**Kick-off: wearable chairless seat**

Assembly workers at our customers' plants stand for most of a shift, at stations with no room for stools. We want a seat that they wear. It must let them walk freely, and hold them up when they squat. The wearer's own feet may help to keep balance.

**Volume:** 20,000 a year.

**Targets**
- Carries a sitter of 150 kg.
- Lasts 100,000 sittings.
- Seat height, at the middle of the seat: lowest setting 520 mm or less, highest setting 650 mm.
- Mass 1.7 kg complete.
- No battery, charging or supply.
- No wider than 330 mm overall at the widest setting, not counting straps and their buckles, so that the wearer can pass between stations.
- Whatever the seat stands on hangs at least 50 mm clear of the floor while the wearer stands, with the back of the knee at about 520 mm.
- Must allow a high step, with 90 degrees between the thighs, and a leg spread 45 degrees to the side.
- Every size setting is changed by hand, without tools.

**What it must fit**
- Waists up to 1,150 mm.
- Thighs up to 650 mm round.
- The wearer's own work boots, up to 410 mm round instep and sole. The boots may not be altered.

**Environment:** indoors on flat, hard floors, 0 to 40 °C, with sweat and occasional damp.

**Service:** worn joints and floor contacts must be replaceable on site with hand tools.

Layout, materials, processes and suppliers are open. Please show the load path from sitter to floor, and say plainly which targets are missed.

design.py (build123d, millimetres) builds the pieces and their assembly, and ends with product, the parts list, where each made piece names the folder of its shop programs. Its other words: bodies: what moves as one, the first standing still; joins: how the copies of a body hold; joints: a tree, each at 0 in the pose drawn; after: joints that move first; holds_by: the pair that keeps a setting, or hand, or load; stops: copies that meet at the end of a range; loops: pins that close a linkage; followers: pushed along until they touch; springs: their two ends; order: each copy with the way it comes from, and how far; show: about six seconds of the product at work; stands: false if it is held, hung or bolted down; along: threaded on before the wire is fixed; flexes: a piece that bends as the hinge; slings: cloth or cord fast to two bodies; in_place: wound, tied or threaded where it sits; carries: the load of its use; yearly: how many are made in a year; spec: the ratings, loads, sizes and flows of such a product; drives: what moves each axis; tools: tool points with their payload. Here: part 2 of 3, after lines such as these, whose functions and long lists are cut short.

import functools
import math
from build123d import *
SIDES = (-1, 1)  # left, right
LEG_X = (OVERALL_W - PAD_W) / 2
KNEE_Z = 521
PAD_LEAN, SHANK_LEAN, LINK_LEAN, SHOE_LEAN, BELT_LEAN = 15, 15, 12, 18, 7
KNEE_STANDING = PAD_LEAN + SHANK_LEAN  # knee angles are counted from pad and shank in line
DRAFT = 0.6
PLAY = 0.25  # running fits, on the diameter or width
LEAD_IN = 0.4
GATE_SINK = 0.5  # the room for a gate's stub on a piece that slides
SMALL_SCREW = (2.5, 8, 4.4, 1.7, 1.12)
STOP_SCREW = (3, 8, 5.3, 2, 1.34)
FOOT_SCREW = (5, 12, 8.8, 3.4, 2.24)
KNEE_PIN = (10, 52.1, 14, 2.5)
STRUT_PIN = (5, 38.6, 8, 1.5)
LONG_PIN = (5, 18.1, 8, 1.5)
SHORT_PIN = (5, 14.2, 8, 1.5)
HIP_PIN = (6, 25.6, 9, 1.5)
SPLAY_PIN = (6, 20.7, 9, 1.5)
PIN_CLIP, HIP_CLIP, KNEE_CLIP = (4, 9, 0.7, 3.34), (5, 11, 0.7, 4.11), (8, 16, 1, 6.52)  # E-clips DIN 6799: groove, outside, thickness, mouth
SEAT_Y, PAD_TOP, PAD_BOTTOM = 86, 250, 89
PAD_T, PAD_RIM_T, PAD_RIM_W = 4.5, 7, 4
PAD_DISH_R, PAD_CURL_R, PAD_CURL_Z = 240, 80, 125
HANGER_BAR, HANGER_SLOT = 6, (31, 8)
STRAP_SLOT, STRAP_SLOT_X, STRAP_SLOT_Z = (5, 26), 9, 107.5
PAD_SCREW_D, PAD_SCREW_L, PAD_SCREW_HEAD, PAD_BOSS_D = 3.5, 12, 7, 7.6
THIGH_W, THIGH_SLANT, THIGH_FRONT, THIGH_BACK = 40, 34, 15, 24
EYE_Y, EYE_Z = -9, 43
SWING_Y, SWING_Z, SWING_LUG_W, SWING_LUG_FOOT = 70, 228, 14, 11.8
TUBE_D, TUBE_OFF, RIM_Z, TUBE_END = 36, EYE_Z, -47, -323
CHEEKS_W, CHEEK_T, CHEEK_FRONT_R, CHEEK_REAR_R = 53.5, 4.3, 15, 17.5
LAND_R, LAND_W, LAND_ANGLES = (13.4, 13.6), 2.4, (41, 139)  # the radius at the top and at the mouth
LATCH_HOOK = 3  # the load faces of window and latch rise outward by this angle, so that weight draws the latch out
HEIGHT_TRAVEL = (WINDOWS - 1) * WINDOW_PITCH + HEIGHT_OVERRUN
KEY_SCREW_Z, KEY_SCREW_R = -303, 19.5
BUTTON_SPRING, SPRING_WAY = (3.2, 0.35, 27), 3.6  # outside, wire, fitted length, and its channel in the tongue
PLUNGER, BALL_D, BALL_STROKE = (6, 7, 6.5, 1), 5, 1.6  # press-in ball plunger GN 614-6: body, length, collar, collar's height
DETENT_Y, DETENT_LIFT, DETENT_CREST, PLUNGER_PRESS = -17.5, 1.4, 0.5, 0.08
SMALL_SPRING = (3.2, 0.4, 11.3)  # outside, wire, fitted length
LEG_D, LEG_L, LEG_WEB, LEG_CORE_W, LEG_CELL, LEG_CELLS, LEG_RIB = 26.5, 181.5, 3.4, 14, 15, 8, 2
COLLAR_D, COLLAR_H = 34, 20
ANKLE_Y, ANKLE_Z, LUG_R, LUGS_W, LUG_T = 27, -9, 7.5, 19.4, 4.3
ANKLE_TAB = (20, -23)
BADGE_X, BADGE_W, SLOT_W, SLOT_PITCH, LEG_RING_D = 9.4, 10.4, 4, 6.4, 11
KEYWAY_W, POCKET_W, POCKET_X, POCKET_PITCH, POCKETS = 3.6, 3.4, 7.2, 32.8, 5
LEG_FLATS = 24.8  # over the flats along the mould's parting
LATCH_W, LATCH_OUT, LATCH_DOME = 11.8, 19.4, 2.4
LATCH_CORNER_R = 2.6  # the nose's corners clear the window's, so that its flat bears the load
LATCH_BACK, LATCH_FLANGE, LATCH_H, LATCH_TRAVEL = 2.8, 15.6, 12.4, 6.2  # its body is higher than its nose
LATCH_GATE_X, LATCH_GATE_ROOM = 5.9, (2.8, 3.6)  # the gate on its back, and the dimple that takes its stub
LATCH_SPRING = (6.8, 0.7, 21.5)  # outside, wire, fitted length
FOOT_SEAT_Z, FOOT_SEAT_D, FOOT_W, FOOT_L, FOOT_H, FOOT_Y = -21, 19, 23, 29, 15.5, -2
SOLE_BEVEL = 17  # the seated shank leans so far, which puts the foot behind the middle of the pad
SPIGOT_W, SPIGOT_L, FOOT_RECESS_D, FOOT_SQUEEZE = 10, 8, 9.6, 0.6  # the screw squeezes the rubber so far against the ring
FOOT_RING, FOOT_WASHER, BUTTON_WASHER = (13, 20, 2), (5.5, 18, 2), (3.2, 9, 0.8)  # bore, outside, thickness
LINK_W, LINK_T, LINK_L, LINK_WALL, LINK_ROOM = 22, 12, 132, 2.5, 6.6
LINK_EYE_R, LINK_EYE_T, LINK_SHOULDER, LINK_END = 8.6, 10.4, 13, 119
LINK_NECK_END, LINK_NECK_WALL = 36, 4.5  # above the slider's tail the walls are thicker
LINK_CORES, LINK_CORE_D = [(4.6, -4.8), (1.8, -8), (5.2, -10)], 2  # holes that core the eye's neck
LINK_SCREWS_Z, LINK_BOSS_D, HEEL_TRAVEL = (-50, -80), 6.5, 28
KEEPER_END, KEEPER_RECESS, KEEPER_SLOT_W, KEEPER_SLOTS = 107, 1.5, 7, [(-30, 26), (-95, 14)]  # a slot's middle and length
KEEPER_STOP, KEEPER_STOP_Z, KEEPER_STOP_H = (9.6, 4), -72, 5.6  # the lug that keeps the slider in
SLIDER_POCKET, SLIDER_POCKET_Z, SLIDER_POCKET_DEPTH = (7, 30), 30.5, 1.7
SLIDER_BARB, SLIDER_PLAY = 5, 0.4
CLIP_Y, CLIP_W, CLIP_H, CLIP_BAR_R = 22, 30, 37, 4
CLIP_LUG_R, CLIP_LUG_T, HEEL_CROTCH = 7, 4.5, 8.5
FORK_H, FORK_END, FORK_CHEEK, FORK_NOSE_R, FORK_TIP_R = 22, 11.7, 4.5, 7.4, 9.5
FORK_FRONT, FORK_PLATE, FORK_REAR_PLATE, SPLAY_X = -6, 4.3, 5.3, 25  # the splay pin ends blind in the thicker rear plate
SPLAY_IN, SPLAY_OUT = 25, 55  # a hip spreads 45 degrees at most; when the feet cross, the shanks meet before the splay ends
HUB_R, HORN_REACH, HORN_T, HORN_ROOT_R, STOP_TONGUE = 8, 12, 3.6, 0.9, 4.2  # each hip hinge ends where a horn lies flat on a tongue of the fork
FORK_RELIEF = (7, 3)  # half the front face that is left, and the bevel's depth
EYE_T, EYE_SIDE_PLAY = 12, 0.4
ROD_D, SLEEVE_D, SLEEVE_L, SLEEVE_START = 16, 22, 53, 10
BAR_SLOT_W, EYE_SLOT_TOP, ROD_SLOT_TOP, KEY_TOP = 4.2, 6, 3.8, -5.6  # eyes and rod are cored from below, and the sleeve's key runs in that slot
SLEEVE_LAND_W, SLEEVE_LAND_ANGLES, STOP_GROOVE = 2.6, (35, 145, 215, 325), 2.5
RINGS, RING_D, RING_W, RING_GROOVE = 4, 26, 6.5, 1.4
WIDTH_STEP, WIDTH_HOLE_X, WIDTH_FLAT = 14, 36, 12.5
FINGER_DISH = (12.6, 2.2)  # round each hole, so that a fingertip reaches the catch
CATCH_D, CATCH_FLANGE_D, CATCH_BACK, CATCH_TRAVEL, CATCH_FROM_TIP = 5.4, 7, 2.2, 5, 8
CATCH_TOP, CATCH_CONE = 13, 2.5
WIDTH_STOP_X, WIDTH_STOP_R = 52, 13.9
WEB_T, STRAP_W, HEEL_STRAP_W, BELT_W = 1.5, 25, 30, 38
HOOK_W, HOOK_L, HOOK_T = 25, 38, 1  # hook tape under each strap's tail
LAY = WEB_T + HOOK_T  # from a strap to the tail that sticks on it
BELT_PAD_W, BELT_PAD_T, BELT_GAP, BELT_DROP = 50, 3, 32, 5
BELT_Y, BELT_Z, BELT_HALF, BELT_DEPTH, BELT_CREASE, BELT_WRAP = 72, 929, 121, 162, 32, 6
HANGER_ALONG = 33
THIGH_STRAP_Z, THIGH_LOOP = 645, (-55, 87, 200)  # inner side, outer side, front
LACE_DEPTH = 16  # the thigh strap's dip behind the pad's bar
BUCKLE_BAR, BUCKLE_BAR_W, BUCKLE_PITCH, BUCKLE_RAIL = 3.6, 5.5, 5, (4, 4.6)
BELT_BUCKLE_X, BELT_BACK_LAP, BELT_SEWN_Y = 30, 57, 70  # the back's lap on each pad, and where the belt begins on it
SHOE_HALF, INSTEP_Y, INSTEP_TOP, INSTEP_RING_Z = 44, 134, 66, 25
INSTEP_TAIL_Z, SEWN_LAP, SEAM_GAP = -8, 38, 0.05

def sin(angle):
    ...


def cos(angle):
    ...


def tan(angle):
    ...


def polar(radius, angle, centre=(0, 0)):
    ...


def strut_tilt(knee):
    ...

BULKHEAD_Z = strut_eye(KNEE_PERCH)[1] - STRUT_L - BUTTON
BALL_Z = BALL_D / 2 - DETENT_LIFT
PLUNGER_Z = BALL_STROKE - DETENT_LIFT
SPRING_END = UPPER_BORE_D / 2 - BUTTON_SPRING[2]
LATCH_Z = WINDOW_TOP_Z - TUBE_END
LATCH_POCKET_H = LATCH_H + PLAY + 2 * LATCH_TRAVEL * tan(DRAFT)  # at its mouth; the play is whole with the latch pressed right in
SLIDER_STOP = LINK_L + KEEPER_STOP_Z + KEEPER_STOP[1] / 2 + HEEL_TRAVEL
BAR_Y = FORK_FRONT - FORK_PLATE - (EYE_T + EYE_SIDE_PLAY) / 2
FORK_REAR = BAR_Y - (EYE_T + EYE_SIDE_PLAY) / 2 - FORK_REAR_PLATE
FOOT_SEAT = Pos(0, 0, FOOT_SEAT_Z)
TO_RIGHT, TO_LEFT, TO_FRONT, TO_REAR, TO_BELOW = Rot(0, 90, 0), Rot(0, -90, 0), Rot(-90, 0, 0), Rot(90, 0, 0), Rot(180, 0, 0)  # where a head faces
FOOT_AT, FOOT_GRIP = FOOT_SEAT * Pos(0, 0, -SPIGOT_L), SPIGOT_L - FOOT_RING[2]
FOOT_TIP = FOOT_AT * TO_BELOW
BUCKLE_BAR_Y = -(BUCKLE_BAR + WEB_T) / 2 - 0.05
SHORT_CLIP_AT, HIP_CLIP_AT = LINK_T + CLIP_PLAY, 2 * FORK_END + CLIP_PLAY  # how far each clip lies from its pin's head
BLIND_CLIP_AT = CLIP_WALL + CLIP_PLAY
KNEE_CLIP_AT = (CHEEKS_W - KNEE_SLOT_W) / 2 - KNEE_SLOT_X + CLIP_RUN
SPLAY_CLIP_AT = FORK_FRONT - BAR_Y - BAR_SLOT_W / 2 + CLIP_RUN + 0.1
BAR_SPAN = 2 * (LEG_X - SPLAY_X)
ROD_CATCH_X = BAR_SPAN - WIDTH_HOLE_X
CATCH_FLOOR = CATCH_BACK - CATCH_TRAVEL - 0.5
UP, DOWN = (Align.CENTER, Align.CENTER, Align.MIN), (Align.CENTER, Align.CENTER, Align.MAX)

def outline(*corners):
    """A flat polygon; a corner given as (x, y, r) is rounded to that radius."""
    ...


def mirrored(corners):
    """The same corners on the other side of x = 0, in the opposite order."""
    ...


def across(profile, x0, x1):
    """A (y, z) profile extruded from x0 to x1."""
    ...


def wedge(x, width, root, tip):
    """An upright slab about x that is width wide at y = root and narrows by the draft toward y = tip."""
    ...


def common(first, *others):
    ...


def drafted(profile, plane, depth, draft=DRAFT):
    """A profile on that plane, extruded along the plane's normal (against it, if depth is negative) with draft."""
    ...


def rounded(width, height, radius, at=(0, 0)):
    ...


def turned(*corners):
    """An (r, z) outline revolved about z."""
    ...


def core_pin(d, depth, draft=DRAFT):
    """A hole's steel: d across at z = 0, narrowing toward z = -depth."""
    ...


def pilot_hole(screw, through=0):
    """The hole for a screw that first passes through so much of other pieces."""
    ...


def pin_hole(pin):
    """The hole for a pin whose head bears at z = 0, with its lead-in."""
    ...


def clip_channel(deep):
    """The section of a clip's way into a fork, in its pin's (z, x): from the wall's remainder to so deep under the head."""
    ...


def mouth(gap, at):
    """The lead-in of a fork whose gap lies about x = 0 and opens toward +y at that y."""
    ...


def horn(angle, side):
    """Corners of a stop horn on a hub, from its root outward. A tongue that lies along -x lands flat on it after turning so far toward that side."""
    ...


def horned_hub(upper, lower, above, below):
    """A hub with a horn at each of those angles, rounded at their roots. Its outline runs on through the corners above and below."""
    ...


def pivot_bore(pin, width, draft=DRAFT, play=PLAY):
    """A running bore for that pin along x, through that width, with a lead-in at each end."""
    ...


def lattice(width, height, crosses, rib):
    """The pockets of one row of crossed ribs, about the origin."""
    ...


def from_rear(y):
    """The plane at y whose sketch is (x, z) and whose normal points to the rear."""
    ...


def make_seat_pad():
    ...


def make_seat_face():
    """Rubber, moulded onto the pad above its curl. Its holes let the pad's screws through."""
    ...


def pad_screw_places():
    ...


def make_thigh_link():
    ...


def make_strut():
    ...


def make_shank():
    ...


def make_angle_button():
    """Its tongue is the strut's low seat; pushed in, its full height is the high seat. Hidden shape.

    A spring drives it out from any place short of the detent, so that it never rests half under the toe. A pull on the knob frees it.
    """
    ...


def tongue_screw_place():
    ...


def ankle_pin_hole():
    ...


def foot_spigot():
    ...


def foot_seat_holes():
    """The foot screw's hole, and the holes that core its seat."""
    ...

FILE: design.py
@functools.cache
def make_inner_leg():
    r, collar, web, collar_z = LEG_D / 2, COLLAR_D / 2, LEG_WEB / 2, 0.5 - COLLAR_H / 2
    cells = [LATCH_Z - (k + 3) * LEG_CELL for k in range(LEG_CELLS)]
    with BuildPart() as leg:
        add(Rot(0, 0, -90) * turned((0, -COLLAR_H), (collar, -COLLAR_H, 1.5), (collar, -0.1), (r, 0), (r, LEG_L - 1.4), (r - 1, LEG_L - 0.4), (3, LEG_L), (0, LEG_L)))
        flat = [(LEG_FLATS / 2 - r * tan(DRAFT), -r), (LEG_FLATS / 2, 0), (LEG_FLATS / 2 - r * tan(DRAFT), r), (collar, r), (collar, -r)]
        for corners in (flat, mirrored(flat)):
            extrude(outline(*corners), LATCH_Z - LATCH_W / 2, mode=Mode.SUBTRACT)
        # Fork for the heel link, with the tab that ends its swing
        gap, tip = LUGS_W - 2 * LUG_T, ANKLE_Y + LUG_R
        lug = outline((8, ANKLE_Z + LUG_R + 0.3), (tip, ANKLE_Z + LUG_R, LUG_R - 0.1), (tip, ANKLE_Z - LUG_R, LUG_R - 0.1), (8, ANKLE_Z - LUG_R - 0.3))
        tab = outline((12, 4 - COLLAR_H), (12, -COLLAR_H), (13.5, ANKLE_TAB[1]), ANKLE_TAB, (ANKLE_TAB[0], 4 - COLLAR_H))
        with BuildPart(mode=Mode.PRIVATE) as fork:
            add([across(lug, -LUGS_W, LUGS_W), across(tab, -LUGS_W, LUGS_W)])
            add(wedge(0, LUGS_W + 0.33, 8, tip + 1), mode=Mode.INTERSECT)
            room = outline((0, 5), (0, ANKLE_Z - LINK_EYE_R - 0.6), (tip + 1, ANKLE_Z - LINK_EYE_R - 1), (tip + 1, 5))
            add(common(across(room, -gap, gap), wedge(0, gap + 0.2, tip + 1, 0)), mode=Mode.SUBTRACT)
            extrude(mouth(gap, tip), -COLLAR_H, mode=Mode.SUBTRACT)
            add(drafted(Pos(LUGS_W / 2 + 0.1, ANKLE_Z) * clip_channel(LUG_T + 2), from_rear(tip), LUG_R + PIN_CLIP[1] / 2 + 0.4), mode=Mode.SUBTRACT)
        add(fork.part)
        add(drafted(rounded(gap - 0.6, COLLAR_H - 5, 0.5, (0, collar_z)), from_rear(collar + 0.2), collar + 0.2 - web), mode=Mode.SUBTRACT)
        add(ankle_pin_hole(), mode=Mode.SUBTRACT)
        # Seat and spigot for the foot; the square keeps the sole's bevel to the front
        with Locations(FOOT_SEAT):
            Cylinder(FOOT_SEAT_D / 2, 2, align=UP)
        add(foot_spigot())
        chamfer(leg.faces().sort_by(Axis.Z)[0].edges(), LEAD_IN)
        add(foot_seat_holes(), mode=Mode.SUBTRACT)
        # Rear: crossed ribs, a ring in one cell, upright ribs under the latch. The full flanks and the keyway's walls bear the bending
        ring_z, slots_z = cells[3], LATCH_Z - 1.5 * LEG_CELL
        with BuildSketch() as rear:
            with Locations(*[(0, z) for z in cells if z != ring_z]):
                add(lattice(LEG_CORE_W, LEG_CELL, 1, LEG_RIB))
            with Locations((0, ring_z)):
                Rectangle(LEG_CORE_W, LEG_CELL - LEG_RIB)
                Rectangle(2 * LEG_RIB, LEG_CELL, mode=Mode.SUBTRACT)
                Circle(LEG_RING_D / 2, mode=Mode.SUBTRACT)
                Circle(LEG_RING_D / 2 - LEG_RIB)
            with Locations((0, slots_z - 1)), GridLocations(SLOT_PITCH, 0, 3, 1):
                RectangleRounded(SLOT_W, 2 * LEG_CELL - 4, 1.8)
            with Locations((0, (cells[-1] - LEG_CELL / 2) / 2 - 0.15)), GridLocations(SLOT_PITCH, 0, 3, 1):
                RectangleRounded(SLOT_W, cells[-1] - LEG_CELL / 2 - 1.3, 1)
        add(drafted(rear.sketch, from_rear(-r - 0.2), web - r - 0.2), mode=Mode.SUBTRACT)
        reliefs = [drafted(rounded(LEG_CORE_W + 0.4, LEG_CELL - LEG_RIB + 0.3, 0.5, (0, z)), from_rear(-r - 0.2), -r) for z in cells]
        add(common(Part(reliefs), ring(LEG_D - 0.8, LEG_D + 2, LEG_L)), mode=Mode.SUBTRACT)
        # The collar's two crosses and the slot between them
        with BuildSketch() as badge:
            with Locations((-BADGE_X, collar_z), (BADGE_X, collar_z)):
                add(lattice(BADGE_W, COLLAR_H - 4.5, 1, 1.4))
            with Locations((0, collar_z)):
                SlotOverall(COLLAR_H - 6, 5, rotation=90)
        add(drafted(badge.sketch, from_rear(-collar - 0.2), web - collar - 0.2), mode=Mode.SUBTRACT)
        # Front: a narrow cross in the collar on each side of the fork, and the keyway, whose upper end stops the leg, between plain pockets
        low, high = KEY_SCREW_Z - TUBE_END - 2.5, KEY_SCREW_Z - TUBE_END + HEIGHT_TRAVEL + STOP_SCREW[0] / 2 + 0.1
        with BuildSketch() as front:
            with Locations((0, (low + high) / 2)):
                Rectangle(KEYWAY_W + 0.1, high - low)
            with Locations((0, low / 2)):
                RectangleRounded(KEYWAY_W + 0.1, low - 5, 1)
            with Locations((0, POCKETS * POCKET_PITCH / 2 - 0.6)), GridLocations(2 * POCKET_X, POCKET_PITCH, 2, POCKETS):
                RectangleRounded(POCKET_W, POCKET_PITCH - 2, 1)
            with Locations((0, (high + LATCH_Z - 7) / 2)):
                RectangleRounded(KEYWAY_W + 0.1, LATCH_Z - high - 13, 1)
            with Locations((0, collar_z)), GridLocations(LUGS_W + 5.6, 0, 2, 1):
                add(lattice(5, COLLAR_H - 4.5, 1, 1.2))
        add(drafted(front.sketch, from_rear(collar + 0.2), collar + 0.2 - web), mode=Mode.SUBTRACT)
        # The latch's pocket, whose floor seats the spring and has a dimple for the stub of the latch's gate
        add(drafted(rounded(LATCH_FLANGE + 0.8, LATCH_POCKET_H, 0.4, (0, LATCH_Z)), from_rear(-r - 0.2), -(r + 0.2 + LATCH_BACK + LATCH_TRAVEL)), mode=Mode.SUBTRACT)
        add(drafted(rounded(*LATCH_GATE_ROOM, 0.8, (LATCH_GATE_X, LATCH_Z)), from_rear(LATCH_BACK + LATCH_TRAVEL), -GATE_SINK), mode=Mode.SUBTRACT)
    return leg.part


@functools.cache
def make_height_latch():
    """Origin on the tube's axis, the nose toward -y. Its shoulders bear on the lands beside a window."""
    half, bore, neck = LATCH_W / 2, LAND_R[0] + 0.02, LEG_D / 2
    dome = (half**2 + LATCH_DOME**2) / (2 * LATCH_DOME)
    with BuildSketch() as plan:
        Circle(bore)
        add(rounded(LATCH_FLANGE, LATCH_OUT, 1, (0, LATCH_BACK - LATCH_OUT / 2)), mode=Mode.INTERSECT)
    with BuildPart() as latch:
        # The nose is domed to its corners, so that it slips under a window's edge once a fingertip has pressed it
        flank = [(half - 0.1, -half - 0.3, LATCH_CORNER_R), (half, 0), (half - 0.1, half + 0.3, LATCH_CORNER_R)]
        extrude(from_rear(2 - bore) * outline(*flank, *mirrored(flank)), LATCH_OUT)
        with Locations((0, dome - LATCH_OUT, 0)):
            Sphere(dome, rotation=(0, 0, 90), mode=Mode.INTERSECT)
        # Its load face rises outward, but stays lower than the body, so that it clears the pocket when pressed
        hook = [(y, half - (y + neck) * tan(LATCH_HOOK)) for y in (0, -LATCH_OUT - 1)]
        add(across(outline(*hook, (-LATCH_OUT - 1, 0.2 - half), (-neck, -half), (0, -half)), -10, 10), mode=Mode.INTERSECT)
        # The body follows its pocket's draft
        taper = [(y, LATCH_H / 2 - (y + neck) * tan(DRAFT)) for y in (LATCH_BACK + 1, -LATCH_OUT)]
        room = across(outline(*taper, *[(y, -z) for y, z in reversed(taper)]), -10, 10)
        for side in (1, -1):
            add(common(drafted(plan.sketch, Plane.XY, side * LATCH_H), room))
        # The spring's pocket, and a core past its seat
        seat = LATCH_SPRING[2] - LATCH_TRAVEL
        with Locations(Pos(0, LATCH_BACK, 0) * TO_FRONT):
            add([core_pin(LATCH_SPRING[0] + 1, seat), core_pin(LATCH_SPRING[0] - 2, seat + LATCH_DOME)], mode=Mode.SUBTRACT)
    return latch.part


def sole_plane(above=0):
    """The foot's sole, bevelled to lie flat on the floor when the wearer sits."""
    return Plane(Pos(0, 0, FOOT_GRIP - FOOT_H + above) * Rot(SOLE_BEVEL, 0, 0))


@functools.cache
def make_foot():
    """Rubber of 85 Shore A, moulded round a steel washer, which the screw draws against the spigot's end. Origin at that end."""
    depth = FOOT_H + FOOT_L / 2 * tan(SOLE_BEVEL) + 3
    low = FOOT_GRIP - depth
    with BuildPart() as foot:
        add(drafted(rounded(FOOT_W + 0.6, FOOT_L + 0.6, FOOT_W / 2 - 0.5, (0, FOOT_Y)), Plane.XY.offset(low), depth + FOOT_SQUEEZE, 1.5))
        split(bisect_by=sole_plane())
        fillet(foot.faces().sort_by(Axis.Z)[0].edges(), 2)
        fillet(foot.faces().sort_by(Axis.Z)[-1].edges(), 1)
        # Square socket, room of the washer and recess for the screw's head
        add(FOOT_AT.inverse() * foot_spigot(), mode=Mode.SUBTRACT)
        add(TO_BELOW * ring(*FOOT_WASHER), mode=Mode.SUBTRACT)
        with Locations(Pos(0, 0, low) * TO_BELOW):
            add(core_pin(FOOT_RECESS_D + 0.4, -low, 1), mode=Mode.SUBTRACT)
    return foot.part


# ---- Heel link
@functools.cache
def make_heel_link():
    half, back, face, top = LINK_W / 2, -LINK_T / 2, LINK_ROOM / 2, LINK_T / 2
    with BuildPart() as link:
        flare = math.degrees(math.atan2(half - LINK_EYE_R, LINK_SHOULDER))
        edge = [(LINK_EYE_R * tan(45 - flare / 2), LINK_EYE_R, LINK_EYE_R - 0.3), (half, -LINK_SHOULDER, 20), (half, -LINK_END, 1.2)]
        body = outline(*edge, *mirrored(edge))
        for end in (back, top):
            add(drafted(body, Plane.YZ.offset(face), end - face))
        fillet([rim for side in (0, -1) for rim in link.faces().sort_by(Axis.X)[side].edges()], 0.8)
        # The eye runs into the body without a step or a notch
        ramp = [(LINK_EYE_T / 2, LINK_W), (LINK_EYE_T / 2, -LUG_R - 0.6), (top + 0.1, 0.4 - LINK_SHOULDER), (top + 0.1, -LINK_L)]
        extrude(Plane.XZ * outline(*ramp, *mirrored(ramp)), LINK_W, both=True, mode=Mode.INTERSECT)
        with Locations(*[Pos(top, side * y, z) * TO_RIGHT for side in SIDES for y, z in LINK_CORES]):
            add(core_pin(LINK_CORE_D, top + face - 0.6), mode=Mode.SUBTRACT)
        # The slider's way lies open under the keeper. At the mouth it is a closed box, which backs the slider against a push from either side
        inside = LINK_W - 2 * LINK_WALL + 0.2
        for width, start, end, corner, depth in ((inside, LINK_SHOULDER, LINK_NECK_END + 2, 1, top - face), (inside, LINK_NECK_END, KEEPER_END, 0.3, top + face),
                                                 (LINK_W - 2 * LINK_NECK_WALL, LINK_SHOULDER + 0.2, LINK_NECK_END + 3, 2.5, top + face)):
            add(drafted(rounded(width, end - start, corner, (0, -(start + end) / 2)), Plane.YZ.offset(top), -depth), mode=Mode.SUBTRACT)
        add(heel_link_mouth(), mode=Mode.SUBTRACT)
        # Two bosses guide the slider's tail and carry the keeper
        for z in LINK_SCREWS_Z:
            with Locations(Pos(-face, 0, z) * TO_LEFT):
                add(core_pin(LINK_BOSS_D, LINK_ROOM))
            with Locations(Pos(face, 0, z) * TO_RIGHT):
                add(pilot_hole(SMALL_SCREW, top - face - KEEPER_RECESS), mode=Mode.SUBTRACT)
        add(pivot_bore(LONG_PIN, LINK_EYE_T), mode=Mode.SUBTRACT)
    return link.part


def heel_link_mouth():
    """The closed end of the slider's way, with its lead-in."""
    depth = LINK_END - KEEPER_END + 0.2
    high, wide = (size + 2 * depth * tan(DRAFT) - 0.05 for size in (LINK_ROOM, LINK_W - 2 * LINK_WALL))
    end = Plane.XY.offset(-LINK_END)
    with BuildPart() as room:
        add(drafted(rounded(high, wide, 0.3), end, depth))
        add(drafted(rounded(high + 2 * LEAD_IN, wide + 2 * LEAD_IN, 0.3 + LEAD_IN), end, LEAD_IN + 0.1, 45))
    return room.part


@functools.cache
def make_heel_keeper():
    face, top, end, width = LINK_ROOM / 2, LINK_SHOULDER + 0.2, KEEPER_END - 0.2, LINK_W - 2 * LINK_WALL - 0.2
    with BuildPart() as keeper:
        add(drafted(rounded(width, end - top, 1, (0, -(end + top) / 2)), Plane.YZ.offset(face), LINK_T / 2 - face))
        chamfer(keeper.faces().sort_by(Axis.X)[-1].edges(), 0.6)
        add(drafted(rounded(*KEEPER_STOP, 0.4, (0, KEEPER_STOP_Z)), Plane.YZ.offset(face), -KEEPER_STOP_H))
        for z, length in KEEPER_SLOTS:
            add(drafted(rounded(KEEPER_SLOT_W, length, 3, (0, z)), Plane.YZ.offset(LINK_T / 2), -4), mode=Mode.SUBTRACT)
        with Locations(*[Pos(LINK_T / 2, 0, z) * TO_RIGHT for z in LINK_SCREWS_Z]):
            CounterBoreHole(SMALL_SCREW[0] / 2 + 0.2, SMALL_SCREW[2] / 2 + 0.4, KEEPER_RECESS, 4)
    return keeper.part


def heel_pin_hole():
    return Pos(LINK_T / 2, 0, 0) * TO_RIGHT * pin_hole(SHORT_PIN)


@functools.cache
def make_heel_slider():
    """Origin at the heel pin. Its forked tail, toward +z, slides in past the link's bosses; its barbs meet the keeper's lug."""
    half, head, thick = (LINK_W - SLIDER_PLAY) / 2 - LINK_WALL, LINK_L - LINK_END, (LINK_ROOM - SLIDER_PLAY) / 2
    boss, r, tail = (LINK_BOSS_D + SLIDER_PLAY) / 2, LINK_W / 2 - 0.5, SLIDER_STOP + SLIDER_BARB
    crotch, wide = LINK_L + LINK_SCREWS_Z[1] - boss - 0.3, (KEEPER_STOP[0] + SLIDER_PLAY) / 2
    lug = SLIDER_STOP - HEEL_TRAVEL - KEEPER_STOP[1] - 0.3
    prong = [(boss, crotch, boss - 0.2), (boss, lug - 2), (wide, lug), (wide, SLIDER_STOP), (boss, SLIDER_STOP), (boss, tail - 1), (boss + 1, tail), (half, tail, 1.5), (half, head - 1)]
    with BuildPart() as slider:
        fork = outline((-r, head), (r, head), (r, -r, r - 0.1), (-r, -r, r - 0.1))
        for sign in (1, -1):
            add(drafted(outline(*prong, *mirrored(prong)), Plane.YZ, sign * thick))
            add(drafted(fork, Plane.YZ, sign * LINK_T / 2))
            add(drafted(rounded(*SLIDER_POCKET, 2, (0, SLIDER_POCKET_Z)), Plane.YZ.offset(sign * thick), -sign * SLIDER_POCKET_DEPTH), mode=Mode.SUBTRACT)
        add(heel_slider_gap(), mode=Mode.SUBTRACT)
        add(heel_pin_hole(), mode=Mode.SUBTRACT)
    return slider.part


def heel_slider_gap():
    gap, end = CLIP_LUG_T + 0.9, LINK_W / 2 - 0.5
    with BuildPart() as room:
        add(drafted(outline(*[(x * gap / 2, y * 15) for x, y in ((-1, -1), (1, -1), (1, 1), (-1, 1))]), Plane.XY.offset(-12), 12 + HEEL_CROTCH))
        extrude(Rot(-90, 0, 0) * mouth(gap, end), 15, both=True)
        add(drafted(rounded(2, 2 * LUG_R, 0.8), Plane.XY.offset(HEEL_CROTCH), 3))  # cores the head
    return room.part


@functools.cache
def make_heel_clip():
    """Origin at the heel pin, the shoe toward +y. The heel strap runs through it."""
    high, deep, root = CLIP_H, WEB_T + 5.6, CLIP_Y - 2
    lug = outline((-CLIP_LUG_R, CLIP_LUG_R - 1.5, 5), (root, CLIP_LUG_R + 4.5), (root, -CLIP_LUG_R - 4.5), (-CLIP_LUG_R, 1.5 - CLIP_LUG_R, 5))
    with BuildPart() as clip:
        for side in (1, -1):
            add(drafted(rounded(CLIP_W, high, 2), from_rear(CLIP_Y), side * deep / 2))
        fillet(clip.faces().sort_by(Axis.Y)[-1].edges(), 1.2)
        with Locations(*[(side * (CLIP_W / 2 - CLIP_BAR_R - 0.4), CLIP_Y - deep / 2 + 1.6, 0) for side in (1, -1)]):
            add(turned((0, 0.6 - high / 2), (CLIP_BAR_R, 0.6 - high / 2, 2), (CLIP_BAR_R, high / 2 - 0.6, 2), (0, high / 2 - 0.6)))
        add(common(across(lug, -5, 5), wedge(0, CLIP_LUG_T + 0.3, root, -CLIP_LUG_R - 1)))
        add([*clip_tunnels(), pivot_bore(SHORT_PIN, CLIP_LUG_T + 0.2)], mode=Mode.SUBTRACT)
    return clip.part


def clip_tunnels():
    return [drafted(rounded(WEB_T + 0.8, HEEL_STRAP_W + 1.4, 0.5, (CLIP_Y, 0)), Plane.YZ.offset(side * (CLIP_W / 2 + 1)), -side * (CLIP_W / 2 + 1)) for side in (1, -1)]


# ---- Cross connector
def swing_pin_place():
    return Pos(FORK_END, 0, 0) * TO_RIGHT


def splay_pin_place():
    return Pos(-SPLAY_X, FORK_FRONT, 0) * TO_FRONT


def fork_holes():
    return [swing_pin_place() * pin_hole(HIP_PIN), splay_pin_place() * pin_hole(SPLAY_PIN)]

@functools.cache
def make_hip_fork():
    """Two forks at right angles, which share a wall. Origin on the swing pin, which lies along x; the bar leaves toward -x."""
    gap, half = FORK_END - FORK_CHEEK, FORK_H / 2
    rear, front, tip = FORK_REAR, FORK_FRONT, -SPLAY_X - FORK_TIP_R
    inner, outer, back, nose = front - FORK_PLATE, rear + FORK_REAR_PLATE, rear + FORK_CHEEK, FORK_NOSE_R + 1
    with BuildSketch() as plan:
        add(outline((FORK_END, rear, 2), (FORK_END, nose), (gap, nose), (gap, back, 0.6), (-gap, back, 0.6), (-gap, nose), (-FORK_END, nose), (-FORK_END, front, 0.3),
                    (tip - 1, front), (tip - 1, inner), (-FORK_END, inner, 0.5), (-FORK_END, outer, 0.5), (tip - 1, outer), (tip - 1, rear)))
        add(mouth(2 * gap, FORK_NOSE_R), mode=Mode.SUBTRACT)
        add(Pos(0, BAR_Y) * Rot(0, 0, 90) * mouth(inner - outer, -tip), mode=Mode.SUBTRACT)
    clear = HUB_R + HORN_ROOT_R
    with BuildSketch() as tongues:
        add(outline((-gap - 1, BAR_Y - 2), (gap + 1, BAR_Y - 2), (gap + 1, -clear), (-gap - 1, -clear)))
        add(outline((clear - SPLAY_X, outer - 1), (1 - FORK_END, outer - 1), (1 - FORK_END, inner + 1), (clear - SPLAY_X, inner + 1)))
        add(rounded(4, 4, 1, (-FORK_END, outer)), mode=Mode.SUBTRACT)  # keeps the corner from becoming a lump
    with BuildPart() as fork:
        # The front plate's edges are bevelled, to clear the thigh link's rib in a stride
        flat, depth = FORK_RELIEF
        for sign in (1, -1):
            add(drafted(plan.sketch, Plane.XY, sign * half))
            add(drafted(tongues.sketch, Plane.XY, sign * STOP_TONGUE / 2))
            add(across(outline((front + 0.1, sign * flat), (front - depth, sign * half), (front + 0.1, sign * half)), tip - 2, -FORK_END - 1), mode=Mode.SUBTRACT)
        # Both pairs of cheeks taper to rounded ends
        end, over = FORK_END + 1, half + 1
        slope = math.degrees(math.atan2(half, front) - math.acos(FORK_NOSE_R / math.hypot(front, half)))
        swing_cheek = outline((rear - 1, -over), (front, -over), (front, -half), (FORK_NOSE_R / cos(slope), 0, FORK_NOSE_R), (front, half), (front, over), (rear - 1, over))
        bevel = [((over * sin(SPLAY_OUT) - FORK_TIP_R) / cos(SPLAY_OUT) - SPLAY_X, over), (tip, FORK_TIP_R * tan(SPLAY_OUT / 2), FORK_TIP_R - 0.2)]
        splay_cheek = outline((end, -over), (end, over), *bevel, *[(x, -z, *corner) for x, z, *corner in reversed(bevel)])
        add(across(swing_cheek, tip - 2, end), mode=Mode.INTERSECT)
        extrude(from_rear(nose + 1) * splay_cheek, nose + 2 - rear, mode=Mode.INTERSECT)
        for hole in fork_holes():
            add(hole, mode=Mode.SUBTRACT)
    return fork.part


@functools.cache
def bar_eye():
    """The eye of rod and sleeve, about the origin, its neck toward +x. The horns on its tail stop the leg's splay."""
    neck = SLEEVE_START + 1
    shape = horned_hub(SPLAY_OUT, SPLAY_IN, [horn(SPLAY_OUT, 1)[2], (neck, HUB_R - 0.8)], [(neck, 0.8 - HUB_R)])
    with BuildPart() as eye:
        for sign in (1, -1):
            add(drafted(shape, Plane.XZ, sign * EYE_T / 2))
        add(Rot(0, 0, 90) * pivot_bore(SPLAY_PIN, EYE_T), mode=Mode.SUBTRACT)
    return eye.part


def bar_slot(*roof):
    """The slot under that roof of corners (x, z), from below. It leaves two full flanks, which bear the seated frame's sway, and houses the splay pin's clip."""
    low = -RING_D / 2 - 1
    flank = [(BAR_SLOT_W / 2 + (KEY_TOP - z) * tan(DRAFT), z) for z in (low, -low)]
    with BuildPart() as slot:
        extrude(Plane.XZ * outline((-HORN_REACH - 1, low), (-HORN_REACH - 1, EYE_SLOT_TOP), *roof, (roof[-1][0] + 0.2, low)), BAR_SLOT_W, both=True)
        add(across(outline(*flank, *mirrored(flank)), -BAR_SPAN, BAR_SPAN), mode=Mode.INTERSECT)
    return slot.part


def rod_slot():
    wall, key = CATCH_FLANGE_D / 2 + 1.6, KEY_TOP + PLAY
    dip = [(wall, key), (wall + 0.2, ROD_SLOT_TOP)]  # under the catch's pocket
    roof = [(ROD_CATCH_X + x, z) for x, z in (*mirrored(dip), *dip, (CATCH_FROM_TIP + 1, ROD_SLOT_TOP))]
    return bar_slot((HUB_R - 2, EYE_SLOT_TOP), (SLEEVE_START, ROD_SLOT_TOP), *roof)


def sleeve_slot():
    return bar_slot((HUB_R - 2, EYE_SLOT_TOP), (SLEEVE_START - 0.6, ROD_SLOT_TOP))


@functools.cache
def make_width_rod():
    """Origin at its splay pin, the tip toward +x."""
    r, tip = ROD_D / 2, ROD_CATCH_X + CATCH_FROM_TIP
    start, stop = SLEEVE_START + 4, BAR_SPAN - WIDTH_STOP_X + WIDTH_STEP + STOP_SCREW[0] / 2 + 0.03
    with BuildPart() as rod:
        add(bar_eye())
        add(TO_RIGHT * turned((0, SLEEVE_START - 0.3), (r, SLEEVE_START), (r, tip - LEAD_IN), (r - LEAD_IN, tip), (0, tip)))
        # The stop screw runs in the rear groove
        add(drafted(rounded(stop - start, KEYWAY_W, 0.5, ((stop + start) / 2, 0)), from_rear(-r), -STOP_GROOVE), mode=Mode.SUBTRACT)
        add([rod_slot(), catch_pocket()], mode=Mode.SUBTRACT)
    return rod.part


def catch_pocket():
    return Pos(ROD_CATCH_X, 0, ROD_D / 2) * core_pin(CATCH_FLANGE_D + 0.65, ROD_D / 2 - CATCH_FLOOR)


@functools.cache
def sleeve_bore():
    """Drafted, with four straight lands in which the rod runs, and a key that takes the bar's torque off the catch."""
    end, floor, r = SLEEVE_START + SLEEVE_L, WIDTH_HOLE_X - WIDTH_STEP - CATCH_FROM_TIP, (ROD_D + PLAY) / 2
    mouth = r + 0.1 + (end - floor) * tan(DRAFT)

    def rib(crest, width):
        side = outline((floor - 1, crest), (end - 2 * LEAD_IN, crest), (end, crest + 2 * LEAD_IN), (end + 1, SLEEVE_D), (floor - 1, SLEEVE_D))
        return Pos(0, 0, -width / 2) * Solid.extrude(side.face(), (0, 0, width))

    with BuildPart() as bore:
        add(TO_RIGHT * turned((0, end), (mouth + LEAD_IN, end), (mouth, end - LEAD_IN), (r + 0.1, floor), (0, floor)))
        add([Rot(angle, 0, 0) * rib(r, SLEEVE_LAND_W) for angle in SLEEVE_LAND_ANGLES], mode=Mode.SUBTRACT)
        add(Rot(-90, 0, 0) * rib(-KEY_TOP, BAR_SLOT_W - PLAY), mode=Mode.SUBTRACT)
    return bore.part


def sleeve_holes():
    (dish, depth), r = FINGER_DISH, CATCH_D / 2 + 0.2
    return [Pos(WIDTH_HOLE_X + k * WIDTH_STEP, 0, WIDTH_FLAT) * turned((0, 0), (dish / 2, 0), (r + 0.04, -depth), (r, -6), (0, -6)) for k in (-1, 0, 1)]


@functools.cache
def make_width_sleeve():
    """Origin at its splay pin, the mouth toward +x. Its eye is the same as the rod's."""
    r, end = SLEEVE_D / 2, SLEEVE_START + SLEEVE_L
    pitch = (SLEEVE_L - RING_W) / (RINGS - 1)
    with BuildPart() as sleeve:
        add(bar_eye())
        add(TO_RIGHT * turned((0, SLEEVE_START - 0.3), (r, SLEEVE_START), (r, end), (0, end)))
        with Locations(*[Pos(SLEEVE_START + RING_W / 2 + k * pitch, 0, 0) * TO_RIGHT for k in range(RINGS)]):
            ridge = [(r - 1, RING_W / 2), (RING_D / 2, RING_W / 2 - 0.3, 1), (RING_D / 2, RING_GROOVE / 2), (RING_D / 2 - 1, RING_GROOVE / 2 - 0.2)]
            add(turned(*ridge, *[(radius, -z, *corner) for radius, z, *corner in reversed(ridge)]))
        # Flat strip with the three holes for the catch
        add(across(outline((-7, WIDTH_FLAT), (7, WIDTH_FLAT), (7.5, 6), (-7.5, 6)), SLEEVE_START + 0.6, end - 0.6))
        split(bisect_by=Plane.XY.offset(WIDTH_FLAT), keep=Keep.BOTTOM)
        with Locations(Pos(WIDTH_STOP_X, r - 2, 0) * TO_REAR):
            add(drafted(rounded(6.6, 6.6, 1.2), Plane.XY, r - 2 - WIDTH_STOP_R, 3))
        add([sleeve_bore(), sleeve_slot()], mode=Mode.SUBTRACT)
        for hole in sleeve_holes():
            add(hole, mode=Mode.SUBTRACT)
        with Locations(Pos(WIDTH_STOP_X, WIDTH_STOP_R, 0) * TO_FRONT):
            add(pilot_hole(STOP_SCREW), mode=Mode.SUBTRACT)
    return sleeve.part


@functools.cache
def make_width_catch():
    """Origin on the rod's axis. A cup over its spring; its flange bears on the sleeve's bore, and its cone slips under a hole's edge."""
    r, flange, top = CATCH_D / 2, CATCH_FLANGE_D / 2, CATCH_TOP
    shoulder, bore, seat = math.sqrt((ROD_D / 2 + 0.4) ** 2 - flange**2), SMALL_SPRING[0] / 2 + 0.15, CATCH_FLOOR + SMALL_SPRING[2]
    with BuildPart() as catch:
        section = outline((bore + 0.08, CATCH_BACK), (flange, CATCH_BACK), (flange - 0.07, shoulder), (r, shoulder), (r - 0.05, top - CATCH_CONE), (0.5, top), (0, top), (0, seat), (bore, seat))
        revolve(Plane.XZ * section, Axis.Z)
        split(bisect_by=Plane((flange - GATE_SINK, 0, CATCH_BACK), z_dir=(cos(DRAFT), 0, sin(DRAFT))), keep=Keep.BOTTOM)  # the gate's flat
    return catch.part


# ---- Pins and springs
def pin_profile(d, length, head_d, head_h):
    """Half section (r, z), the head bearing at z = 0. A blade gets under the head's bevel to draw the pin."""
    r, rim, bevel = d / 2, head_d / 2, head_h / 3
    return [(0, head_h), (rim - bevel, head_h), (rim, head_h - bevel), (rim, bevel), (rim - bevel, 0), (r, 0), (r, LEAD_IN - length), (r - LEAD_IN, -length), (0, -length)]


def headed_pin(sizes):
    with BuildPart() as pin:
        revolve(Plane.XZ * outline(*pin_profile(*sizes)), Axis.Z)
    return pin.part


def clip_groove(clip, at):
    """Diameter, far wall and width of the groove for a clip that lies so far from the pin's head."""
    width = clip[2] + 0.05
    return clip[0], -at - width, width


def grooved_pin(sizes, clip, at):
    d, far, width = clip_groove(clip, at)
    with BuildPart() as pin:
        add(headed_pin(sizes))
        with Locations((0, 0, far)):
            add(ring(d, sizes[2], width), mode=Mode.SUBTRACT)
    return pin.part


def make_knee_pin():
    return grooved_pin(KNEE_PIN, KNEE_CLIP, KNEE_CLIP_AT)


def make_strut_pin():
    return grooved_pin(STRUT_PIN, PIN_CLIP, BLIND_CLIP_AT)


def make_long_pin():
    return grooved_pin(LONG_PIN, PIN_CLIP, BLIND_CLIP_AT)


def make_short_pin():
    return grooved_pin(SHORT_PIN, PIN_CLIP, SHORT_CLIP_AT)


def make_hip_pin():
    return grooved_pin(HIP_PIN, HIP_CLIP, HIP_CLIP_AT)


def make_splay_pin():
    return grooved_pin(SPLAY_PIN, HIP_CLIP, SPLAY_CLIP_AT)


def ring(bore, outside, height):
    with BuildPart() as tube:
        with BuildSketch():
            Circle(outside / 2)
            Circle(bore / 2, mode=Mode.SUBTRACT)
        extrude(amount=height)
    return tube.part


def make_latch_spring():
    outside, wire, length = LATCH_SPRING
    return ring(outside - 2 * wire, outside, length)


def make_button_spring():
    outside, wire, length = BUTTON_SPRING
    return ring(outside - 2 * wire, outside, length)


def make_small_spring():
    outside, wire, length = SMALL_SPRING
    return ring(outside - 2 * wire, outside, length)


# ---- Where the links lie
THIGH = [Pos(side * LEG_X, 0, KNEE_Z) * Rot(PAD_LEAN, 0, 0) for side in SIDES]
SHANK = [Pos(side * LEG_X, 0, KNEE_Z) * Rot(-SHANK_LEAN, 0, 0) for side in SIDES]
STRUT = [at * Pos(0, EYE_Y, EYE_Z) * Rot(-KNEE_STANDING - strut_tilt(KNEE_STANDING), 0, 0) for at in THIGH]
BUTTON_AT = [at * Pos(0, -TUBE_OFF, BULKHEAD_Z) for at in SHANK]
LEG = [at * Pos(0, -TUBE_OFF, TUBE_END) for at in SHANK]
LATCH = [at * Pos(0, 0, LATCH_Z) for at in LEG]
ANKLE = [at * Pos(0, ANKLE_Y, ANKLE_Z) * Rot(SHANK_LEAN + LINK_LEAN, 0, 0) for at in LEG]
LINK = [at * Rot(0, 0, turn) for at, turn in zip(ANKLE, (0, 180))]  # keepers face inward
SLIDER = [at * Pos(0, 0, -LINK_L) for at in LINK]
CLIP = [at * Pos(0, 0, -LINK_L) * Rot(-LINK_LEAN - SHOE_LEAN, 0, 0) for at in ANKLE]
HIP = [at * Pos(0, SWING_Y, SWING_Z) * Rot(-PAD_LEAN, 0, 0) for at in THIGH]  # the forks stand level
FORK = [at * Rot(0, turn, 0) for at, turn in zip(HIP, (180, 0))]
ROD = HIP[0] * Pos(SPLAY_X, BAR_Y, 0)
SLEEVE = HIP[1] * Pos(-SPLAY_X, BAR_Y, 0) * Rot(0, 0, 180)
BELT = Pos(0, BELT_Y, BELT_Z) * Rot(BELT_LEAN, 0, 0)
HANGER = [BELT * Pos(side * BELT_CREASE, 0, 0) * Rot(0, 0, side * BELT_WRAP) * Pos(side * HANGER_ALONG, 0, 0) * Rot(90, 90, 0) for side in SIDES]
THIGH_STRAP = [Pos(side * LEG_X, 0, THIGH_STRAP_Z) * Rot(0, turn, 0) for side, turn in zip(SIDES, (180, 0))]
THIGH_STRAP_Y = (THIGH[1] * Pos(0, SEAT_Y, PAD_CURL_Z)).position.Y + 6.7
INSTEP = [at * Pos(0, INSTEP_Y, 0) * TO_REAR for at in CLIP]  # both harnesses are alike, with the ring on the left


# ---- Webbing: each strap is a centre line of corners (x, y, bend radius), as it lies when worn
# The webbing has a loop face, so that the hook tape under a tail sticks down anywhere along it
def beside(path, gap):
    """The path that runs gap to the left of the given one."""
    points = [Vector(corner[:2]) for corner in path]
    ways = [(b - a).normalized() for a, b in zip(points, points[1:])]
    moved = []
    for corner, point, a, b in zip(path, points, ways[:1] + ways, ways + ways[-1:]):
        point += Vector(-a.Y - b.Y, a.X + b.X) * (gap / (1 + a.dot(b)))
        moved.append((point.X, point.Y, *(radius - math.copysign(1, a.cross(b).Z) * gap for radius in corner[2:])))
    return moved


def band(path, width, thickness=WEB_T):
    with BuildPart() as strap:
        extrude(outline(*beside(path, thickness / 2), *reversed(beside(path, -thickness / 2))), width / 2, both=True)
    return strap.part


def round_bar(path, side, lay=LAY):
    """The corners by which a path that ends at a buckle's bar turns round it, toward side (1: left), and lies back on itself to its start."""
    r, (dx, dy) = -BUCKLE_BAR_Y, (path[-1][k] - path[-2][k] for k in (0, 1))
    angle = math.degrees(math.atan2(dy, dx))
    at = lambda along, out, radius: (*polar(out * side, angle + 90, polar(along, angle, path[-1])), radius)
    return [at(r, 0, r), at(r, 2 * r, r), at(-5, 2 * r, 6), at(-15, lay, 6), *beside(path, side * lay)[-2::-1]]


def belt_line():
    """The belt pads' inner face, from near the middle of the back round the right side to the front."""
    hip = (BELT_HALF, (BELT_HALF - BELT_CREASE) * tan(BELT_WRAP), 48)
    return [(BELT_GAP / 2, 0), (BELT_CREASE, 0, 80), hip, (BELT_HALF, BELT_DEPTH, 62), (57, BELT_DEPTH)]


def belt_pad_path():
    return beside(belt_line(), -BELT_PAD_T / 2)


def belt_face():
    return beside(belt_line(), -BELT_PAD_T - WEB_T / 2)


def belt_back_path():
    """The narrower webbing that joins both pads behind."""
    _, crease, hip, *_ = belt_face()
    right = [crease, toward(crease, hip, BELT_BACK_LAP - BELT_CREASE + BELT_GAP / 2)]
    return mirrored(right) + right


def belt_path():
    """The right one of two straps. Sewn to its pad, it is pulled round the buckle's bar, and its tail lies back round the hip. Let out, they close on a waist of 1300 mm."""
    (_, back), crease, hip, front, end = belt_face()
    worn = [(1, back), crease, hip, front, (BELT_BUCKLE_X, end[1])]
    return [(front[0], BELT_SEWN_Y), front, *round_bar(worn, -1)]


def hanger_path():
    """Down from inside the belt, through the pad's slot, and back up on itself, where it sticks down. x is forward, y up."""
    bar = (HANGER[1].inverse() * THIGH[1] * Pos(0, SEAT_Y - PAD_RIM_T / 2, PAD_TOP - HANGER_BAR / 2)).position
    x, low = WEB_T / 2, bar.Y - 4.4
    down = [(x, 15), (x, -BELT_PAD_W / 2 - 4, 15), (-22, -76, 50), (bar.X + 7, low, 4)]
    knuckle = beside(down, -LAY)
    join = Vector(knuckle[2][:2]) * 0.6 + Vector(knuckle[3][:2]) * 0.4
    return down + [(bar.X - 5.3, low, 4), (bar.X - 5.3, bar.Y + 5, 6), (join.X, join.Y, 20), knuckle[2], toward(knuckle[1], knuckle[2], 4.5)]


def toward(a, b, distance):
    """The point so far from corner a on the way to corner b."""
    return polar(distance, math.degrees(math.atan2(b[1] - a[1], b[0] - a[0])), a)


def thigh_loop():
    """Corners of the thigh's loop, from the pad round the outer side to the inner; x is outward."""
    (inner, outer, front), pad = THIGH_LOOP, THIGH_STRAP_Y
    return [(outer - 48, pad, 34), (outer, pad + 48, 34), (outer, front - 60, 26), (outer - 60, front, 26), (inner, front, 66), (inner, pad + 45, 30), (inner + 35, pad, 14)]


def buckle_place():
    a, b = (Vector(corner[:2]) for corner in thigh_loop()[2:4])
    return Pos((a + b) / 2) * Rot(0, 0, 135)


def thigh_strap_path():
    """Laced through the pad's two slots; each end is pulled round a bar of the buckle and stuck down. Let out, it closes on a thigh of 740 mm."""
    loop = thigh_loop()
    bars = [tuple((buckle_place() * Pos(sign * BUCKLE_PITCH, 0)).position)[:2] for sign in (-1, 1)]
    lace = [(STRAP_SLOT_X, THIGH_STRAP_Y - LACE_DEPTH, 3), (STRAP_SLOT_X, THIGH_STRAP_Y, 3)]
    inner = round_bar([toward(loop[6], loop[5], 7.5), *loop[5:2:-1], bars[1]], 1)
    outer = round_bar([toward(loop[0], loop[1], 15), *loop[1:3], bars[0]], -1)
    return [*reversed(inner), *loop[3:], *mirrored(lace), *lace, *loop[:3], *outer]


def heel_strap_path():
    end = INSTEP_Y + STRAP_W / 2
    return [(-SHOE_HALF, end), (-SHOE_HALF, CLIP_Y, 27), (SHOE_HALF, CLIP_Y, 27), (SHOE_HALF, end)]


def instep_ring_place():
    return Pos(-SHOE_HALF - WEB_T, INSTEP_RING_Z) * Rot(0, 0, -90)


def instep_strap_path():
    """Sewn round the ring's lower bar, it runs under the sole and over the instep, is pulled round the upper bar, and sticks down on itself; y is up.

    Let out, it closes on a boot of 460 mm.
    """
    x, lower, upper = SHOE_HALF + WEB_T, INSTEP_RING_Z - BUCKLE_PITCH, INSTEP_RING_Z + BUCKLE_PITCH
    sole = WEB_T / 2 - (INSTEP[1].position.Z - STRAP_W / 2 * sin(SHOE_LEAN)) / cos(SHOE_LEAN)
    instep = [(x, INSTEP_TOP, 30), (-x, INSTEP_TOP, 18)]
    sewn_end = round_bar([(-x, lower - SEWN_LAP), (-x, lower)], 1, WEB_T + SEAM_GAP)
    return [*reversed(sewn_end), (-x, sole, 9), (x, sole, 9), *instep, *round_bar([(x, INSTEP_TAIL_Z), *instep, (-x, upper)], -1)]


def make_belt():
    return band(belt_path(), BELT_W)


def make_belt_back():
    return band(belt_back_path(), BELT_W)


def make_belt_pad():
    return band(belt_pad_path(), BELT_PAD_W, BELT_PAD_T)


def make_hanger():
    return band(hanger_path(), STRAP_W)


def make_thigh_strap():
    return band(thigh_strap_path(), STRAP_W)


def make_heel_strap():
    return band(heel_strap_path(), HEEL_STRAP_W)


def make_instep_strap():
    return band(instep_strap_path(), STRAP_W)


def make_hook_tape():
    return band([(-HOOK_L / 2, 0), (HOOK_L / 2, 0)], HOOK_W, HOOK_T)


def under_tail(path, side, crosswise=False):
    """The hook tape's place at the end of that path, on that side of it (1: left)."""
    (x0, y0, *_), (x1, y1) = path[-2:]
    tail = Pos(x1, y1) * Rot(0, 0, math.degrees(math.atan2(y1 - y0, x1 - x0)))
    return tail * Pos(-(HOOK_W if crosswise else HOOK_L) / 2, side * LAY / 2) * Rot(0, 90 * crosswise, 0)


def make_strap_buckle():
    """A plain loop of two rails and two bars, round which the strap's ends turn. Origin on the strap's line."""
    (rail_w, rail_t), inside = BUCKLE_RAIL, STRAP_W / 2 + 0.6
    middle = BUCKLE_PITCH + (BUCKLE_BAR_W - BUCKLE_BAR) / 2
    with BuildPart() as buckle:
        with BuildSketch():
            with Locations((-middle, BUCKLE_BAR_Y), (middle, BUCKLE_BAR_Y)):
                SlotOverall(BUCKLE_BAR_W, BUCKLE_BAR)
        extrude(amount=inside + 1, both=True)
        for z in (inside + rail_w / 2, -inside - rail_w / 2):
            for sign in (1, -1):
                add(drafted(rounded(2 * middle + BUCKLE_BAR_W + 2, rail_w, 1.5, (0, z)), from_rear(BUCKLE_BAR_Y), sign * rail_t / 2))
    return buckle.part


# ---- Bought parts
def pan_screw(sizes):
    """The head bears at z = 0."""
    d, length, head_d, head_h, _ = sizes
    with BuildPart() as screw:
        add(turned((0, head_h), (head_d / 2, head_h, 0.6 * head_h), (head_d / 2, 0), (d / 2, 0), (d / 2, 0.3 - length), (d / 2 - 0.3, -length), (0, -length)))
        with Locations((0, 0, head_h)):
            for angle in (0, 90):
                Box(0.85 * d, 0.2 * d, 0.9 * d, rotation=(0, 0, angle), mode=Mode.SUBTRACT)
    return screw.part


def make_pad_screw():
    r, head = PAD_SCREW_D / 2, PAD_SCREW_HEAD / 2
    with BuildPart() as screw:
        add(turned((0, 0), (head, 0), (r, r - head), (r, 1 - PAD_SCREW_L), (r - 0.6, -PAD_SCREW_L), (0, -PAD_SCREW_L)))
        for angle in (0, 90):
            Box(PAD_SCREW_D, 0.7, 2.6, rotation=(0, 0, angle), mode=Mode.SUBTRACT)
    return screw.part


def make_ball():
    with BuildPart() as ball:
        Sphere(BALL_D / 2)
    return ball.part


def make_detent_case():
    """The plunger's case, from its face; its rolled lip keeps the ball in."""
    (d, length, collar, height), r = PLUNGER, BALL_D / 2
    lip = math.sqrt(r**2 - (r - BALL_STROKE) ** 2) + 0.01
    return turned((lip, 0), (collar / 2, 0), (collar / 2, height), (d / 2, height), (d / 2, length - 0.3), (d / 2 - 0.3, length), (0, length),
                  (0, length - 0.5), (r + 0.03, length - 0.5), (r + 0.03, 0.3))


def e_clip(sizes):
    """Its mouth faces -x."""
    groove, outside, thickness, gap = sizes
    with BuildPart() as clip:
        add(ring(groove, outside, thickness))
        jaw = [(0, gap / 2), (-groove / 2, gap / 2), (-outside / 2, groove / 2 + 0.2)]
        extrude(outline(*jaw, *[(x, -y) for x, y in reversed(jaw)]), thickness, mode=Mode.SUBTRACT)
    return clip.part


def belt_buckle_half(socket):
    """Half of a side-release buckle, about the middle of its bars, with its bar toward +x."""
    half, seam = BELT_W / 2 + 4, -14 if socket else 14
    with BuildPart() as buckle:
        extrude(Plane.XZ * outline((seam, -half), (BELT_BUCKLE_X + 4, -half, 4), (BELT_BUCKLE_X + 4, half, 4), (seam, half)), 4.5, both=True)
        extrude(Plane.XZ * rounded(14, BELT_W + 1.2, 0.5, (BELT_BUCKLE_X, 0)), 5, both=True, mode=Mode.SUBTRACT)
        with Locations((BELT_BUCKLE_X, 0, 0)):
            Cylinder(BUCKLE_BAR / 2, BELT_W + 2)
        if socket:
            extrude(Plane.XZ * rounded(62, BELT_W + 3, 1, (seam, 0)), 2.8, both=True, mode=Mode.SUBTRACT)
            for z in (half, -half):
                extrude(Plane.XZ * rounded(16, 12, 4, (6, z)), 5, both=True, mode=Mode.SUBTRACT)
        else:
            for sign in (1, -1):
                prong = outline((seam, sign * 16), (-13, sign * 16, 1), (-11, sign * (half - 1), 3), (1.9, sign * (half - 1)), (1.9, sign * 19.5), (seam, sign * 19.5))
                extrude(Plane.XZ * prong, 2.6, both=True)
            extrude(Plane.XZ * rounded(26, 8, 1, (2, 0)), 2.6, both=True)
    return buckle.part


def world(frame, x=0, y=0, z=0):
    return [round(v, 3) for v in (frame * Pos(x, y, z)).position]


def way(frame, x=0, y=0, z=0):
    return [round(v, 5) for v in (frame * Pos(x, y, z)).position - frame.position]


def clip_place(pin, clip, at, turn):
    """A clip on the pin at that place; it comes from its own +x."""
    return pin * Pos(0, 0, -at - clip[2]) * Rot(0, 0, turn)


BELT_STRAP = [BELT * Pos(0, 0, -BELT_DROP) * Rot(0, turn, 0) for turn in (180, 0)]
BELT_BUCKLE = BELT * Pos(0, BELT_DEPTH + BELT_PAD_T + WEB_T + BUCKLE_BAR / 2 + 0.05, -BELT_DROP)
STRUT_PIN_AT = [at * Pos(THIGH_W / 2, EYE_Y, EYE_Z) * TO_RIGHT for at in THIGH]
KNEE_PIN_AT = [at * Pos(CHEEKS_W / 2, 0, 0) * TO_RIGHT for at in THIGH]
LONG_PIN_AT = [at * Pos(LUGS_W / 2, ANKLE_Y, ANKLE_Z) * TO_RIGHT for at in LEG]
SHORT_PIN_AT = [at * Pos(LINK_T / 2, 0, 0) * TO_RIGHT for at in SLIDER]
HIP_PIN_AT = [at * swing_pin_place() for at in FORK]
SPLAY_PIN_AT = [at * splay_pin_place() for at in FORK]
CLIPS = {  # for each size of clip, the pins and their clips' places
    "Pin clip": [
        *[(f"Strut pin-{k + 1}", clip_place(at, PIN_CLIP, BLIND_CLIP_AT, -90)) for k, at in enumerate(STRUT_PIN_AT)],
        *[(f"Long pin-{k + 1}", clip_place(at, PIN_CLIP, BLIND_CLIP_AT, 90)) for k, at in enumerate(LONG_PIN_AT)],
        *[(f"Short pin-{k + 1}", clip_place(at, PIN_CLIP, SHORT_CLIP_AT, 0)) for k, at in enumerate(SHORT_PIN_AT)]],
    "Hip clip": [
        *[(f"Hip pin-{k + 1}", clip_place(at, HIP_CLIP, HIP_CLIP_AT, 180 * k)) for k, at in enumerate(HIP_PIN_AT)],
        *[(f"Splay pin-{k + 1}", clip_place(at, HIP_CLIP, SPLAY_CLIP_AT, 90 * side)) for (k, at), side in zip(enumerate(SPLAY_PIN_AT), SIDES)]],
    "Knee clip": [(f"Knee pin-{k + 1}", clip_place(at, KNEE_CLIP, KNEE_CLIP_AT, 90)) for k, at in enumerate(KNEE_PIN_AT)],
}
CLIP_OF = {pin: (f"{name}-{k + 1}", at) for name, pins in CLIPS.items() for k, (pin, at) in enumerate(pins)}
HOOK_TAPES = [  # the strap, and its tape's place
    *[(f"Belt-{k + 1}", at * under_tail(belt_path(), -1, crosswise=True)) for k, at in enumerate(BELT_STRAP)],
    *[(f"Hanger-{k + 1}", at * under_tail(hanger_path(), -1)) for k, at in enumerate(HANGER)],
    *[(f"Thigh strap-{k + 1}", at * under_tail(thigh_strap_path()[::-side], side)) for k, at in enumerate(THIGH_STRAP) for side in SIDES],
    *[(f"Instep strap-{k + 1}", at * under_tail(instep_strap_path(), -1)) for k, at in enumerate(INSTEP)],
]

if __name__ == "__main__":
    stop_screw, small_screw, strap_buckle, hook_tape = pan_screw(STOP_SCREW), pan_screw(SMALL_SCREW), make_strap_buckle(), make_hook_tape()
    assembly = Compound(children=[
        *[at * make_seat_pad() for at in THIGH],  # Seat pad
        *[at * make_seat_face() for at in THIGH],  # Seat face
        *[at * make_thigh_link() for at in THIGH],  # Thigh link
        *[at * make_strut() for at in STRUT],  # Strut
        *[at * make_shank() for at in SHANK],  # Shank
        *[at * make_angle_button() for at in BUTTON_AT],  # Angle button
        *[at * make_inner_leg() for at in LEG],  # Inner leg
        *[at * make_height_latch() for at in LATCH],  # Height latch
        *[at * FOOT_AT * make_foot() for at in LEG],  # Foot
        *[at * make_heel_link() for at in LINK],  # Heel link
        *[at * make_heel_keeper() for at in LINK],  # Heel keeper
        *[at * make_heel_slider() for at in SLIDER],  # Heel slider
        *[at * make_heel_clip() for at in CLIP],  # Heel clip
        *[at * make_hip_fork() for at in FORK],  # Hip fork
        ROD * make_width_rod(),  # Width rod-1
        SLEEVE * make_width_sleeve(),  # Width sleeve-1
        ROD * Pos(ROD_CATCH_X, 0, 0) * make_width_catch(),  # Width catch-1
        *[at * make_knee_pin() for at in KNEE_PIN_AT],  # Knee pin
        *[at * make_strut_pin() for at in STRUT_PIN_AT],  # Strut pin
        *[at * make_long_pin() for at in LONG_PIN_AT],  # Long pin
        *[at * make_short_pin() for at in SHORT_PIN_AT],  # Short pin
        *[at * make_hip_pin() for at in HIP_PIN_AT],  # Hip pin
        *[at * make_splay_pin() for at in SPLAY_PIN_AT],  # Splay pin
        *[at * e_clip(PIN_CLIP) for _, at in CLIPS["Pin clip"]],  # Pin clip
        *[at * e_clip(HIP_CLIP) for _, at in CLIPS["Hip clip"]],  # Hip clip
        *[at * e_clip(KNEE_CLIP) for _, at in CLIPS["Knee clip"]],  # Knee clip
        *[at * Pos(0, LATCH_BACK + LATCH_TRAVEL, 0) * TO_REAR * make_latch_spring() for at in LATCH],  # Latch spring
        *[at * Pos(0, SPRING_END, SPRING_WAY / 2) * TO_FRONT * make_button_spring() for at in BUTTON_AT],  # Button spring
        ROD * Pos(ROD_CATCH_X, 0, CATCH_FLOOR) * make_small_spring(),  # Small spring-1
        *[at * Pos(0, DETENT_Y, PLUNGER_Z) * make_detent_case() for at in BUTTON_AT],  # Detent case
        *[at * Pos(0, DETENT_Y, BALL_Z) * make_ball() for at in BUTTON_AT],  # Detent ball
        *[at * place * make_pad_screw() for at in THIGH for place in pad_screw_places()],  # Pad screw
        *[at * Pos(0, KEY_SCREW_R - TUBE_OFF, KEY_SCREW_Z) * TO_FRONT * stop_screw for at in SHANK],  # Stop screw
        SLEEVE * Pos(WIDTH_STOP_X, WIDTH_STOP_R, 0) * TO_FRONT * stop_screw,  # Stop screw-3
        *[at * tongue_screw_place() * ring(*BUTTON_WASHER) for at in BUTTON_AT],  # Button washer
        *[at * Pos(LINK_T / 2 - KEEPER_RECESS, 0, z) * TO_RIGHT * small_screw for at in LINK for z in LINK_SCREWS_Z],  # Small screw
        *[at * tongue_screw_place() * Pos(0, 0, BUTTON_WASHER[2]) * small_screw for at in BUTTON_AT],  # Small screw
        *[at * FOOT_SEAT * Pos(0, 0, -FOOT_RING[2]) * ring(*FOOT_RING) for at in LEG],  # Foot ring
        *[at * FOOT_TIP * ring(*FOOT_WASHER) for at in LEG],  # Foot washer
        *[at * FOOT_TIP * Pos(0, 0, FOOT_WASHER[2]) * pan_screw(FOOT_SCREW) for at in LEG],  # Foot screw
        *[at * make_belt() for at in BELT_STRAP],  # Belt
        BELT_STRAP[1] * make_belt_back(),  # Belt back-1
        *[BELT * Rot(0, turn, 0) * make_belt_pad() for turn in (180, 0)],  # Belt pad
        BELT_BUCKLE * belt_buckle_half(True),  # Buckle socket-1
        BELT_BUCKLE * Rot(0, 0, 180) * belt_buckle_half(False),  # Buckle plug-1
        *[at * make_hanger() for at in HANGER],  # Hanger
        *[at * make_thigh_strap() for at in THIGH_STRAP],  # Thigh strap
